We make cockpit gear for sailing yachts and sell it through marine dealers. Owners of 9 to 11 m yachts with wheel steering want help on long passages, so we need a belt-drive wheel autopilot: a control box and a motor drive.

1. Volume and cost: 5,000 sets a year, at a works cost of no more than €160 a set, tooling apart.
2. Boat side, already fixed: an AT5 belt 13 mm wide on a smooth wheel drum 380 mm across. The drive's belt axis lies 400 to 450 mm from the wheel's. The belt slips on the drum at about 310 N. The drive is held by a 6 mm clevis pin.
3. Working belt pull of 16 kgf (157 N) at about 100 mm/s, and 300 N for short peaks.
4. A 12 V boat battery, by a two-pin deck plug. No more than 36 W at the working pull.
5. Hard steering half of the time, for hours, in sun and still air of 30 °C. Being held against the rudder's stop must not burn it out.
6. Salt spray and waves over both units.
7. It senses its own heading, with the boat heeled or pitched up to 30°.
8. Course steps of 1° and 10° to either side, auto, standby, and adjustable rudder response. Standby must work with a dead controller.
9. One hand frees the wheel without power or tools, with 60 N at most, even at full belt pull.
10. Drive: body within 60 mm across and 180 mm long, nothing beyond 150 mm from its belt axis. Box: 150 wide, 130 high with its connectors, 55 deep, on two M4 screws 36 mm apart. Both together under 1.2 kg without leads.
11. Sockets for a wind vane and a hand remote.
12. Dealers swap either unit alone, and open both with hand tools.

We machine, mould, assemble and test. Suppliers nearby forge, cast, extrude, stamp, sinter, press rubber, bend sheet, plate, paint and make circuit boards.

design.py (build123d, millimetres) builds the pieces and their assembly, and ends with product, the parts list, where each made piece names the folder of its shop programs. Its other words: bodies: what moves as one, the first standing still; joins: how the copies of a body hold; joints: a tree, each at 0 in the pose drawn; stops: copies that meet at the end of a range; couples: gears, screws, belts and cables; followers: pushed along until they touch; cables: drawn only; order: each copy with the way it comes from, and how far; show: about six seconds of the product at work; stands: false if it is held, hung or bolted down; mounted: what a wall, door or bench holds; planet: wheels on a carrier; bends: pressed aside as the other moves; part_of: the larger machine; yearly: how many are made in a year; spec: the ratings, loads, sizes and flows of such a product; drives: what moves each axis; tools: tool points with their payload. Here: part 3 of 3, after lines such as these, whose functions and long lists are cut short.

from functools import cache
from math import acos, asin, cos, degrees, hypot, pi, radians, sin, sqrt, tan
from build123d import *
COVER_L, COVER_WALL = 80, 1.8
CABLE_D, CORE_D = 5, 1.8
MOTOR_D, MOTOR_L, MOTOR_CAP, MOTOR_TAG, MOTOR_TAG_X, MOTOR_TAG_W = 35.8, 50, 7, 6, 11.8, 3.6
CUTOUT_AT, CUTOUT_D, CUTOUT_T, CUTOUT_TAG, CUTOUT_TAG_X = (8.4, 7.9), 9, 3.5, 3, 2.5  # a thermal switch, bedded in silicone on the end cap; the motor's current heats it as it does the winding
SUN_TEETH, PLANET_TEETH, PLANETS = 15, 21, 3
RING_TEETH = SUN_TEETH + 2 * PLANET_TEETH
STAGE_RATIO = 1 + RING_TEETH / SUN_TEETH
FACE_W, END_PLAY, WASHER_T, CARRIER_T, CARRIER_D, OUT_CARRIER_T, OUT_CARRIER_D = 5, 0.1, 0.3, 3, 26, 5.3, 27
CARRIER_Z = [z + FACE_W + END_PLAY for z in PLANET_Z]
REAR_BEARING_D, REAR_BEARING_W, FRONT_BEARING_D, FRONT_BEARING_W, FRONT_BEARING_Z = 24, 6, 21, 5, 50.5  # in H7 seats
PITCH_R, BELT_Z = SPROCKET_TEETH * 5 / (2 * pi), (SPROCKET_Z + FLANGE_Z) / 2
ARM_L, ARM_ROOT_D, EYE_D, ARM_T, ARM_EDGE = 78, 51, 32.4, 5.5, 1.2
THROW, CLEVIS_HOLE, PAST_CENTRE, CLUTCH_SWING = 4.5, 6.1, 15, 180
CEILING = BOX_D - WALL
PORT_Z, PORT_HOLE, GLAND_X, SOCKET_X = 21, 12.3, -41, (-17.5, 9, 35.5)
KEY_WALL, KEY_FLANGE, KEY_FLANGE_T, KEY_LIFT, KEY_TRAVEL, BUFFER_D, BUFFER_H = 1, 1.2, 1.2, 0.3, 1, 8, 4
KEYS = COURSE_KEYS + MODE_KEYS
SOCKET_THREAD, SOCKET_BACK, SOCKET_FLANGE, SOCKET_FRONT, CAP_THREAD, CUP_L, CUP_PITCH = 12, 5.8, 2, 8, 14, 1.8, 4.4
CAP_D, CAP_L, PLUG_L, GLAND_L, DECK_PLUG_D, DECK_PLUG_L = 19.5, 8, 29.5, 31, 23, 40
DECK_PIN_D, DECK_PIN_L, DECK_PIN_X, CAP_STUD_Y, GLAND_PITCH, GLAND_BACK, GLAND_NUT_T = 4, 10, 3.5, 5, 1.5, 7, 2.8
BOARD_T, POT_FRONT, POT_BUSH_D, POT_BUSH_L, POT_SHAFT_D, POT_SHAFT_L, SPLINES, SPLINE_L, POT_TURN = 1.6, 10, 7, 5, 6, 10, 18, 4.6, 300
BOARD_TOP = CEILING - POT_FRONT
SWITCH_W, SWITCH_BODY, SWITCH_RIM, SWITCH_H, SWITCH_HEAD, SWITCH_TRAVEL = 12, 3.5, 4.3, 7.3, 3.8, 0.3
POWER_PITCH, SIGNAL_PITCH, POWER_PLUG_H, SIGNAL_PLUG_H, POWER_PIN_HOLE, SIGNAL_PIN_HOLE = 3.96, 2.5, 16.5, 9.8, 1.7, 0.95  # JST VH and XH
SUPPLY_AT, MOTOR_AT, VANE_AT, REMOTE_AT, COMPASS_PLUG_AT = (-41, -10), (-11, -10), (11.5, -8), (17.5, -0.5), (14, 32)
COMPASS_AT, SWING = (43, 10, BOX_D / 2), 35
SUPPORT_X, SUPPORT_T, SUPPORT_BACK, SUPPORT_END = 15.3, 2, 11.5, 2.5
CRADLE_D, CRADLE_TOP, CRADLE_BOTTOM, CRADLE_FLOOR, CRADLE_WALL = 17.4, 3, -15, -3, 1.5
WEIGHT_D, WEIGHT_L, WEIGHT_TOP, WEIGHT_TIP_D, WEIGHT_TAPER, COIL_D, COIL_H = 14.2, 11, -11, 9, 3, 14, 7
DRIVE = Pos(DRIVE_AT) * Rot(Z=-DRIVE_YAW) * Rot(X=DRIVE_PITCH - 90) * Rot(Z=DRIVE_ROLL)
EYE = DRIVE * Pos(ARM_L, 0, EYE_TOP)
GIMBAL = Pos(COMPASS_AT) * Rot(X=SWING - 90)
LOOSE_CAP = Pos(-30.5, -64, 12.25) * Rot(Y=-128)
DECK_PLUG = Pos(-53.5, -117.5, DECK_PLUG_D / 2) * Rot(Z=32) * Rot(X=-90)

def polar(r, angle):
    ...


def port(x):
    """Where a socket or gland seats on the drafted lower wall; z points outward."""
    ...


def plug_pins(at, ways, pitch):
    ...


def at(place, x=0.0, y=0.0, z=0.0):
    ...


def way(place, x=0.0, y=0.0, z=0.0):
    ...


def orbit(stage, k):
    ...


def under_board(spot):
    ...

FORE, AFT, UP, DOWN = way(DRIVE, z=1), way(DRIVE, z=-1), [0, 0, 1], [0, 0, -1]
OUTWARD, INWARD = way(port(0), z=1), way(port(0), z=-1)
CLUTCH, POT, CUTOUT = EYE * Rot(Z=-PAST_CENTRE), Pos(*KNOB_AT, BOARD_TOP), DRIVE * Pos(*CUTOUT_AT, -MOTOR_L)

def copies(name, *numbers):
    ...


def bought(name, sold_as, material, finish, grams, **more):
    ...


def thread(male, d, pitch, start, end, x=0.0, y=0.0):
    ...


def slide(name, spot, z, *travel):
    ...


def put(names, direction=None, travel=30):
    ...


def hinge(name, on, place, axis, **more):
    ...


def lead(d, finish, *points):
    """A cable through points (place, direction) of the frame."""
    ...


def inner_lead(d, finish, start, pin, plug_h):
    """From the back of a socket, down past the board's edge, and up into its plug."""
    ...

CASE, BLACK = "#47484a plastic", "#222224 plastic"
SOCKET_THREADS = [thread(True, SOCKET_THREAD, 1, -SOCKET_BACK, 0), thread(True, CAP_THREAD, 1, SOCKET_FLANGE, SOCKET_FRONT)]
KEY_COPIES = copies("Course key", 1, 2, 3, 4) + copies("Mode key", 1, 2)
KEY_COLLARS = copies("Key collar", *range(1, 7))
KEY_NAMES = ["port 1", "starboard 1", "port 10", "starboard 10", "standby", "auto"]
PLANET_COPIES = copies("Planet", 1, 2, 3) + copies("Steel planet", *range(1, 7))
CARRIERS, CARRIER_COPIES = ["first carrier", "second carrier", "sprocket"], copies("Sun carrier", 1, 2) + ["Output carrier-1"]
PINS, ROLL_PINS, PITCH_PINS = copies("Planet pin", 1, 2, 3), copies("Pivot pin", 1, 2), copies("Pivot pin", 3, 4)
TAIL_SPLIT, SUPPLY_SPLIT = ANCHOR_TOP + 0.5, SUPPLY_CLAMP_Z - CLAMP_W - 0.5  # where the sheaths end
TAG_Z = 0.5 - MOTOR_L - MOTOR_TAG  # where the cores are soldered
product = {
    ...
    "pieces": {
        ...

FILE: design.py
        **bought("Cable gland", "cable gland M12 x 1.5 with bend relief and sealing ring, cable 3.5 to 7 mm, nylon, IP68", "pa66", "#3a3a3a plastic", 4, threads=[thread(True, SOCKET_THREAD, GLAND_PITCH, -GLAND_BACK, 0)]),
        **bought("Gland nut", "gland locknut M12 x 1.5, brass", "nickel brass", "nickel", 1.9, threads=[thread(False, SOCKET_THREAD, GLAND_PITCH, 0, GLAND_NUT_T)]),
        **bought("Drive socket", "panel socket with a flatted shank and its flange seal, 2 pins, 50 V, 10 A, IP67", "pa66", BLACK, 4, threads=SOCKET_THREADS),
        **bought("Accessory socket", "panel socket with a flatted shank and its flange seal, 3 pins, 50 V, 3 A, IP67", "pa66", BLACK, 4, threads=SOCKET_THREADS),
        **bought("Panel nut", "panel nut M12 x 1, brass", "nickel brass", "nickel", 1.7, threads=[thread(False, SOCKET_THREAD, 1, 0, 2.5)]),
        **bought("Socket cap", "screw cap M14 x 1 for a sealed panel socket, on a cord", "pa66", "#3b3b3e plastic", 1.6, threads=[thread(False, CAP_THREAD, 1, 0, SOCKET_FRONT - SOCKET_FLANGE - 0.2)]),
        **bought("Drive plug", "sealed cable plug, 2 contacts, 50 V, 10 A, IP67", "pa66", "#707072 plastic", 3.2),
        **bought("Plug ring", "sealed cable plug, 2 contacts, 50 V, 10 A, IP67", "pa66", "#68686a plastic", 3, threads=[thread(False, CAP_THREAD, 1, SOCKET_FLANGE + 0.2, SOCKET_FRONT)]),
        **bought("Deck plug", "waterproof deck plug, 2 pins, 12 V, 10 A", "pa66", "#2b2b2d plastic", 18),
        **bought("Deck pin", "waterproof deck plug, 2 pins, 12 V, 10 A", "brass", "brass", 2),
    },
    "bodies": {
        "frame": ["Front shell-1", "Head-1"],
        "sprocket": ["Output shaft-1", "Output carrier-1", *PINS, "Centre pin-1", "Rear bearing inner-1", "Front bearing inner-1",
                     "Sprocket-1", "End washer-1", "End screw-1", "Belt flange-1", "Nose cone-1"],
        **{CARRIERS[stage]: [CARRIER_COPIES[stage], f"Thrust washer-{stage + 2}"] for stage in (0, 1)},  # the washers float
        **{f"planet {n + 1}": [name] for n, name in enumerate(PLANET_COPIES)},
        "rotor": ["Motor shaft-1", "Motor pinion-1"],
        "clutch": ["Eccentric-1", "Clutch lever-1", "Clutch screw-1"],
        "gain": ["Knob-1", "Pot shaft-1"],
        **{name: [cap, f"Key collar-{n}", f"Key buffer-{n}"] for n, (name, cap) in enumerate(zip(KEY_NAMES, KEY_COPIES), 1)},
        **{f"{name} switch": [f"Switch button-{n}"] for n, name in enumerate(KEY_NAMES, 1)},
        "pitch": ["Gimbal ring-1", *ROLL_PINS],
        "roll": ["Compass cradle-1", "Compass weight-1", "Fluxgate-1"],
    },
    "joins": [
        *[[name, "Output carrier-1", "press"] for name in PINS], ["Dowel-1", "Head-1", "press"], ["Dowel-2", "Motor adapter-1", "press"],
        # The centre pin has a transition fit with retaining compound, and end, tie, anchor and motor screws take thread locker
        *[[name, "Output shaft-1", "press"] for name in ("Centre pin-1", "Rear bearing inner-1", "Front bearing inner-1")],
        ["Lip seal-1", "Head-1", "press"], ["Circlip-1", "Head-1", "snap"], ["Belt guide-1", "Head-1", "glue"], ["Breather-1", "Head-1", "glue"], ["Grommet-1", "Motor cover-1", "press"],
        ["Sprocket-1", "Belt flange-1", "stake"], ["Nose cone-1", "Sprocket-1", "glue"], *[[collar, cap, "glue"] for collar, cap in zip(KEY_COLLARS, KEY_COPIES)],
        ["Motor pinion-1", "Motor shaft-1", "press"], ["Suppressor-1", "Motor-1", "solder"], ["Thermal switch-1", "Motor-1", "glue"], ["Case seal-1", "Rear shell-1", "glue"],
        *[[f"Key buffer-{n}", cap, "glue"] for n, cap in enumerate(KEY_COPIES, 1)], ["Key seal-1", "Front shell-1", "glue"], ["Vent-1", "Rear shell-1", "glue"],
        *[[name, "Board-1", "solder"] for name in (*copies("Switch", *range(1, 7)), "Potentiometer-1", *copies("Power header", 1, 2), *copies("Signal header", 1, 2), "Compass header-1")],
        # The plugs latch in their headers and pull out by hand, and the deck plug is sold with its pins in it
        *[[f"{kind} plug-{n}", f"{kind} header-{n}", "press"] for kind, n in (("Power", 1), ("Power", 2), ("Signal", 1), ("Signal", 2), ("Compass", 1))],
        ["Knob-1", "Pot shaft-1", "press"], ["Lamp lens-1", "Front shell-1", "glue"], *[[name, "Deck plug-1", "press"] for name in copies("Deck pin", 1, 2)],
        *[["Rear shell-1", name, "overmould"] for name in copies("Bracket insert", 1, 2)],
        *[[name, "Compass cradle-1", "glue"] for name in ("Fluxgate-1", "Compass weight-1")],
        *[[name, "Gimbal ring-1", "glue"] for name in ROLL_PINS], *[[name, "Gimbal support-1", "glue"] for name in PITCH_PINS],
    ],
    "joints": [
        hinge("sprocket", "frame", at(DRIVE, z=FRONT_BEARING_Z), FORE),
        *[hinge(CARRIERS[stage], "frame", at(DRIVE, z=CARRIER_Z[stage] + CARRIER_T), FORE) for stage in (1, 0)],
        *[hinge(f"planet {n + 1}", CARRIERS[n // PLANETS], at(orbit(*divmod(n, PLANETS)), z=FACE_W / 2), FORE) for n in range(3 * PLANETS)],
        hinge("rotor", "frame", at(DRIVE), FORE),
        hinge("clutch", "frame", at(EYE, z=-ARM_T / 2), AFT, range=[0, CLUTCH_SWING], holds_by=["Wave washer-1", "Eccentric-1"]),
        hinge("gain", "frame", at(POT, z=POT_FRONT), DOWN, range=[-POT_TURN / 2, POT_TURN / 2]),
        *[slide(name, spot, CEILING, -KEY_LIFT, KEY_TRAVEL) for name, spot in zip(KEY_NAMES, KEYS)],
        *[slide(f"{name} switch", spot, BOARD_TOP + SWITCH_BODY, 0, SWITCH_TRAVEL) for name, spot in zip(KEY_NAMES, KEYS)],  # past the click, the buffer gives
        hinge("pitch", "frame", at(GIMBAL), [1, 0, 0], range=[-2 * SWING, 0], holds_by="load"),  # it hangs plumb as the boat heels and pitches
        hinge("roll", "pitch", at(GIMBAL), way(GIMBAL, y=1), range=[-SWING, SWING], holds_by="load"),
    ],
    "followers": [{"joint": f"{name} switch", "between": [f"Switch button-{n}", f"Key buffer-{n}"], "toward": -1} for n, name in enumerate(KEY_NAMES, 1)],
    "bends": [["Key seal-1", name] for name in KEY_COPIES],
    "stops": [
        *[{"joint": name, "at": end, "between": [cap, other]} for n, (name, cap) in enumerate(zip(KEY_NAMES, KEY_COPIES), 1) for end, other in ((-KEY_LIFT, "Front shell-1"), (KEY_TRAVEL, f"Switch-{n}"))],
        *[{"joint": "clutch", "at": end, "between": ["Clutch lever-1", "Head-1"]} for end in (0, CLUTCH_SWING)],
        *[{"joint": "pitch", "at": end, "between": ["Gimbal ring-1", "Gimbal support-1"]} for end in (-2 * SWING, 0)],
        *[{"joint": "roll", "at": end, "between": ["Compass cradle-1", "Gimbal ring-1"]} for end in (-SWING, SWING)],
    ],
    "couples": [
        *[{"follows": f"planet {n + 1}", "drive": CARRIERS[n // PLANETS], "ratio": -RING_TEETH / PLANET_TEETH, "between": [name, "Ring gear-1"], "planet": True} for n, name in enumerate(PLANET_COPIES)],
        *[{"follows": sun, "drive": CARRIERS[stage], "ratio": STAGE_RATIO, "between": [name, PLANET_COPIES[PLANETS * stage]], "planet": True}
          for stage, sun, name in ((2, CARRIERS[1], "Sun carrier-2"), (1, CARRIERS[0], "Sun carrier-1"), (0, "rotor", "Motor pinion-1"))],
    ],
    # The motor has 0.95 ohm and gives 13.3 N mm an ampere above 0.28 A; times 110.6 at 73%, that is 2.5 N m at 2.6 A, and 4.9 N m at 4.9 A.
    # Of 31 W at the rated load, 15 are heat: the housing rises 49 K if it never rests, and 24 K in hard steering, when it runs half the time.
    # The motor's end cap stands 10 K over the housing: in still air of 30 C it reaches 90 C at the rated load, and 71 C in hard steering in the sun; at the rated current its switch opens at 105.
    # Held against the rudder's stop, the motor draws its peak current, which opens the switch within a minute, before the winding is hot.
    # The controller's program, which steers, is no part of this design
    "drives": [{"joint": "sprocket", "by": ["Motor-1", "Motor shaft-1"], "rated": 2.5, "peak": 4.9, "speed": 370, "brake": False}],
    "tools": [{"on": "Sprocket-1", "at": at(DRIVE, PITCH_R, 0, BELT_Z), "payload_kg": 16}],  # it carries nothing: this is the belt's working pull
    # Rails: 12 V from the boat's battery by deck plug, gland and J1, fused at 7 A; 5 V, 100 mA from the board's regulator.
    # Motor: bridge Q1 to Q4 behind drivers U4 and U5, by J2, the drive socket, the two-core drive lead and the thermal switch. It has no brake or encoder: the bridge shorts it.
    # Current: each leg has a shunt; at 5.2 A, driving or braking, comparator U6 opens the bridge for the rest of a 20 kHz period.
    # The rail then swings by 4.3 A rms, which three polymer capacitors share; together they bear 5.2.
    # The controller reads both shunts: it beeps at a lasting overload, and if a pulse draws no current (the thermal switch is open) it sounds the alarm and drops to standby.
    # Fluxgate: exciter Q5 and Q6, detector U9 and integrators U3, by J3 and its tail. Wind vane and hand remote: inputs on J4 and J5, each fed 5 V through 330 ohm.
    # Stop: the standby key clears latch U7, which opens the bridge without the controller, and only the auto key sets it; the clutch frees the wheel without any power.
    # Watchdog: timer U10 clears the same latch 1 ms after the controller's 20 kHz clock stops, so a reset or a dead controller ends in standby.
    "cables": [
        lead(CABLE_D, "#38393b rubber", (at(port(GLAND_X), z=SUPPLY_SPLIT), OUTWARD), (at(port(GLAND_X), z=GLAND_L), OUTWARD), ((-35, -96, 16), (0.2, -1, -0.4)),
             ((-39, -119, 4), (-0.35, -1, -0.25)), ((-58, -146, 2.6), (-1, -0.7, 0)), ((-92, -146, 2.6), (-1, 0.6, 0)), ((-98, -122, 2.6), (0.6, 1, 0)), ((-76, -116, 2.6), (1, -0.4, 0)),
             ((-62, -140, 8), (0.2, -1, 0.1)), ((-55, -178, 4), (0.5, -1, 0)), ((-28, -181, 8), (0.6, 1, 0.2)), (at(DECK_PLUG, z=-DECK_PLUG_L), way(DECK_PLUG, z=1)), (at(DECK_PLUG, z=8 - DECK_PLUG_L), way(DECK_PLUG, z=1))),
        lead(CABLE_D, "#38393b rubber", (at(port(SOCKET_X[0]), z=PLUG_L - 6), OUTWARD), (at(port(SOCKET_X[0]), z=PLUG_L), OUTWARD), ((-12, -104, 12), (0.1, -1, -0.4)), ((-18, -126, 3), (-0.5, -1, -0.1)),
             ((-12, -158, 2.6), (1, -1, 0)), ((35, -160, 2.6), (1, 0.45, 0)), ((80, -127, 2.6), (1, 0.95, 0)), ((92, -112, 9), (0.35, 1, 0.45)), (at(DRIVE, z=-COVER_L), FORE), (at(DRIVE, z=TAIL_SPLIT), FORE)),
        lead(CORE_D, "brown plastic", (at(DRIVE, -1, 0, TAIL_SPLIT), FORE), (at(DRIVE, TAIL_SPLIT - TAG_Z - 1, 0, TAG_Z), way(DRIVE, x=-1)), (at(DRIVE, -MOTOR_TAG_X, 0, TAG_Z), way(DRIVE, x=-1))),
        lead(CORE_D, "blue plastic", (at(DRIVE, 1, 0, TAIL_SPLIT), FORE), (at(CUTOUT, -CUTOUT_TAG_X, 0, TAG_Z + MOTOR_L), way(DRIVE, 0.5, 0.8, 0))),
        lead(CORE_D, "blue plastic", (at(CUTOUT, CUTOUT_TAG_X, 0, TAG_Z + MOTOR_L), way(DRIVE, 0.15, -1, 0)), (at(DRIVE, MOTOR_TAG_X, MOTOR_TAG_W / 2, TAG_Z), way(DRIVE, 0.15, -1, 0))),
        *[inner_lead(CORE_D, colour, at(port(GLAND_X), side, 0, SUPPLY_SPLIT), pin, POWER_PLUG_H) for side, colour, pin in zip((-1, 1), ("brown plastic", "blue plastic"), plug_pins(SUPPLY_AT, 2, POWER_PITCH))],
        *[inner_lead(CORE_D, colour, at(port(SOCKET_X[0]), side * CUP_PITCH / 2, 0, -SOCKET_BACK - CUP_L), pin, POWER_PLUG_H)
          for side, colour, pin in zip((-1, 1), ("brown plastic", "blue plastic"), plug_pins(MOTOR_AT, 2, POWER_PITCH))],

        *[inner_lead(1, colour, at(port(x), *polar(CUP_PITCH / 2, angle), -SOCKET_BACK - CUP_L), pin, SIGNAL_PLUG_H) for x, spot in zip(SOCKET_X[1:], (VANE_AT, REMOTE_AT))
          for angle, colour, pin in zip((240, 120, 0), ("red plastic", "yellow plastic", "black plastic"), plug_pins(spot, 3, SIGNAL_PITCH))],
        {"d": 0.1, "finish": "#c87a1e plastic", "through": [  # a free loop of flex, under a hundredth as stiff as the pendulum
            ["roll", at(GIMBAL, z=CRADLE_FLOOR + COIL_H), way(GIMBAL, z=1)], ["frame", at(Pos(COMPASS_AT), 5, 8, 13), [1, 0.5, 0.3]], ["frame", at(Pos(COMPASS_AT), 10, 13, 11), [0.3, 0.2, -1]],
            ["frame", at(Pos(COMPASS_AT), 10, SUPPORT_BACK + SUPPORT_T + 0.1), DOWN], ["frame", at(Pos(COMPASS_AT), 0, 16, -9), [-1, 0.2, 0]],
            ["frame", [COMPASS_PLUG_AT[0] + 6, COMPASS_PLUG_AT[1], 10], [-1, 0, 0]], ["frame", at(under_board(COMPASS_PLUG_AT), z=SIGNAL_PLUG_H), UP]]},
        lead(1, "black rubber", (at(port(SOCKET_X[0]), -8.5, 0, 1), [-1, -0.8, -0.3]), ((-33, -52, 14), (-0.6, -1, -0.3)), (at(LOOSE_CAP, 0, CAP_STUD_Y, CAP_L + 0.6), (0.6, -1, 0))),
    ],
    "order": [
        {"group": "board", "steps": [
            put("Board-1"), *[put([f"Switch-{n}", f"Switch button-{n}"], UP) for n in range(1, 7)], put(["Potentiometer-1", "Pot shaft-1"], UP),
            put([*copies("Power header", 1, 2), *copies("Signal header", 1, 2), "Compass header-1"], DOWN), put("Pot O-ring-1", UP)]},
        {"group": "keys", "steps": [put("Key seal-1"), put(KEY_COPIES, UP), put(KEY_COLLARS, DOWN), put(copies("Key buffer", *range(1, 7)), DOWN)]},
        {"group": "compass", "steps": [
            put("Compass cradle-1"), put("Compass weight-1", way(GIMBAL, z=-1)), put("Fluxgate-1", way(GIMBAL, z=1)), put("Gimbal ring-1", way(GIMBAL, z=1)),
            put("Pivot pin-1", way(GIMBAL, y=1)), put("Pivot pin-2", way(GIMBAL, y=-1)), put("Gimbal support-1", [0, 1, 0]), put("Pivot pin-3", [1, 0, 0]), put("Pivot pin-4", [-1, 0, 0])]},
        # The inserts stand in the mould, and come with the shell
        {"group": "back", "steps": [put("Rear shell-1"), put(copies("Bracket insert", 1, 2), DOWN), put("Vent-1", UP), put("Case seal-1", UP), put(copies("Screw O-ring", 1, 2, 3, 4), UP)]},
        # All is screwed fast in the front shell, which is then lowered on the back as that lies with its seals up
        {"group": "box", "steps": [
            put("Front shell-1"), put("Lamp lens-1", UP), put(["Cable gland-1", "Drive socket-1", *copies("Accessory socket", 1, 2)], OUTWARD), put(["Gland nut-1", *copies("Panel nut", 1, 2, 3)], INWARD, 7),
            put("@keys", DOWN, 50), put("@board", DOWN, 50), put(copies("Board screw", 1, 2, 3, 4), DOWN, 40), put("Pot nut-1", UP), put("Knob-1", UP),
            put("Cable clamp-2", DOWN), put("@compass", DOWN, 50), put(copies("Support screw", 1, 2), DOWN, 40),
            put([*copies("Power plug", 1, 2), *copies("Signal plug", 1, 2), "Compass plug-1"], DOWN), put("@back", DOWN, 40), put(copies("Case screw", 1, 2, 3, 4), DOWN, 50),
            put(copies("Socket cap", 1, 2), OUTWARD), put(["Drive plug-1", "Plug ring-1"], OUTWARD)]},
        {"group": "shaft", "steps": [
            put("Output shaft-1"), put("Centre pin-1", AFT), put(["Rear bearing inner-1", "Rear bearing outer-1"], AFT, 40), put(["Front bearing inner-1", "Front bearing outer-1"], FORE, 40)]},
        {"group": "last carrier", "steps": [put("Output carrier-1"), put(PINS, FORE)]},
        {"group": "adapter", "steps": [put("Motor adapter-1"), put("Dowel-2", FORE), put("Body O-ring-2", FORE), put("Body O-ring-3", AFT)]},
        {"group": "motor", "steps": [
            put(["Motor-1", "Motor shaft-1"]), put("Motor pinion-1", FORE), put("Suppressor-1", AFT), put("Thermal switch-1", AFT), put("Lead anchor-1", AFT), put(copies("Anchor screw", 1, 2), AFT),
            put("@adapter", FORE, 50), put(copies("Motor screw", 1, 2), FORE)]},
        # Cover, grommet and clamp are threaded on the drive lead before its cores are soldered to the motor
        {"group": "cover", "steps": [put("Motor cover-1"), put("Grommet-1", FORE, 90)]},
        {"group": "pulley", "steps": [put("Sprocket-1"), put("Belt flange-1", FORE)]},
        # The gears go in with the head's nose down: each planet and washer lies on what is there, and each sun is turned a little as it enters
        {"group": "drive", "steps": [
            put("Head-1"), put("Dowel-1", AFT), put("@shaft", AFT, 60), put("Circlip-1", AFT), put("Lip seal-1", FORE), put("Body O-ring-1", AFT), put("Ring gear-1", AFT, 40),
            *[step for stage, carrier in ((2, "@last carrier"), (1, "Sun carrier-2"), (0, "Sun carrier-1"))
              for step in (put(carrier, AFT, 40), put(PLANET_COPIES[PLANETS * stage:PLANETS * (stage + 1)], AFT), put(f"Thrust washer-{stage + 1}", AFT))],
            put("Gear sleeve-1", AFT), put("@motor", AFT), put(copies("Tie seal", 1, 2, 3, 4), FORE), put(copies("Tie screw", 1, 2, 3, 4), FORE, 60),
            put("Cable clamp-1", way(DRIVE, x=1)), put("@cover", AFT, 80),
            put("Breather-1", FORE), put("Belt guide-1", FORE), put("@pulley", FORE), put("End washer-1", FORE), put("End screw-1", FORE), put("Nose cone-1", FORE),
            put("Wave washer-1", AFT), put("Eccentric-1", AFT), put("Clutch lever-1", FORE), put("Clutch screw-1", FORE)]},
        put("@box"), put("@drive", UP, 80), put("Socket cap-3", [0, -1, 0], 40), put(["Deck plug-1", "Deck pin-1", "Deck pin-2"], UP, 40),
    ],
    "show": [
        {"move": {"clutch": CLUTCH_SWING, "pitch": -SWING, "gain": 90}, "seconds": 1.2},
        {"move": {"auto": KEY_TRAVEL}, "seconds": 0.2}, {"light": True, "seconds": 0.2},
        {"move": {"auto": 0, "starboard 10": KEY_TRAVEL}, "seconds": 0.2},
        {"move": {"starboard 10": 0, "sprocket": 540, "roll": 20}, "seconds": 1.5, "steady": True},
        {"move": {"port 10": KEY_TRAVEL}, "seconds": 0.2},
        {"move": {"port 10": 0, "sprocket": 0, "roll": -20}, "seconds": 1.5, "steady": True},
        {"move": {"standby": KEY_TRAVEL}, "seconds": 0.2},
        {"move": {"standby": 0, "clutch": 0, "pitch": 0, "roll": 0, "gain": 0}, "seconds": 1},
    ],
    "spec": {"grams": 1050, "volts": 12, "watts": 36,
             "loads": [{"joint": "sprocket", "newton_metres": 4.9}, {"joint": "clutch", "newtons": 100},
                       {"on": "Sprocket-1", "newtons": 440, "way": way(DRIVE, x=-1), "at": at(DRIVE, z=BELT_Z)}]},
}
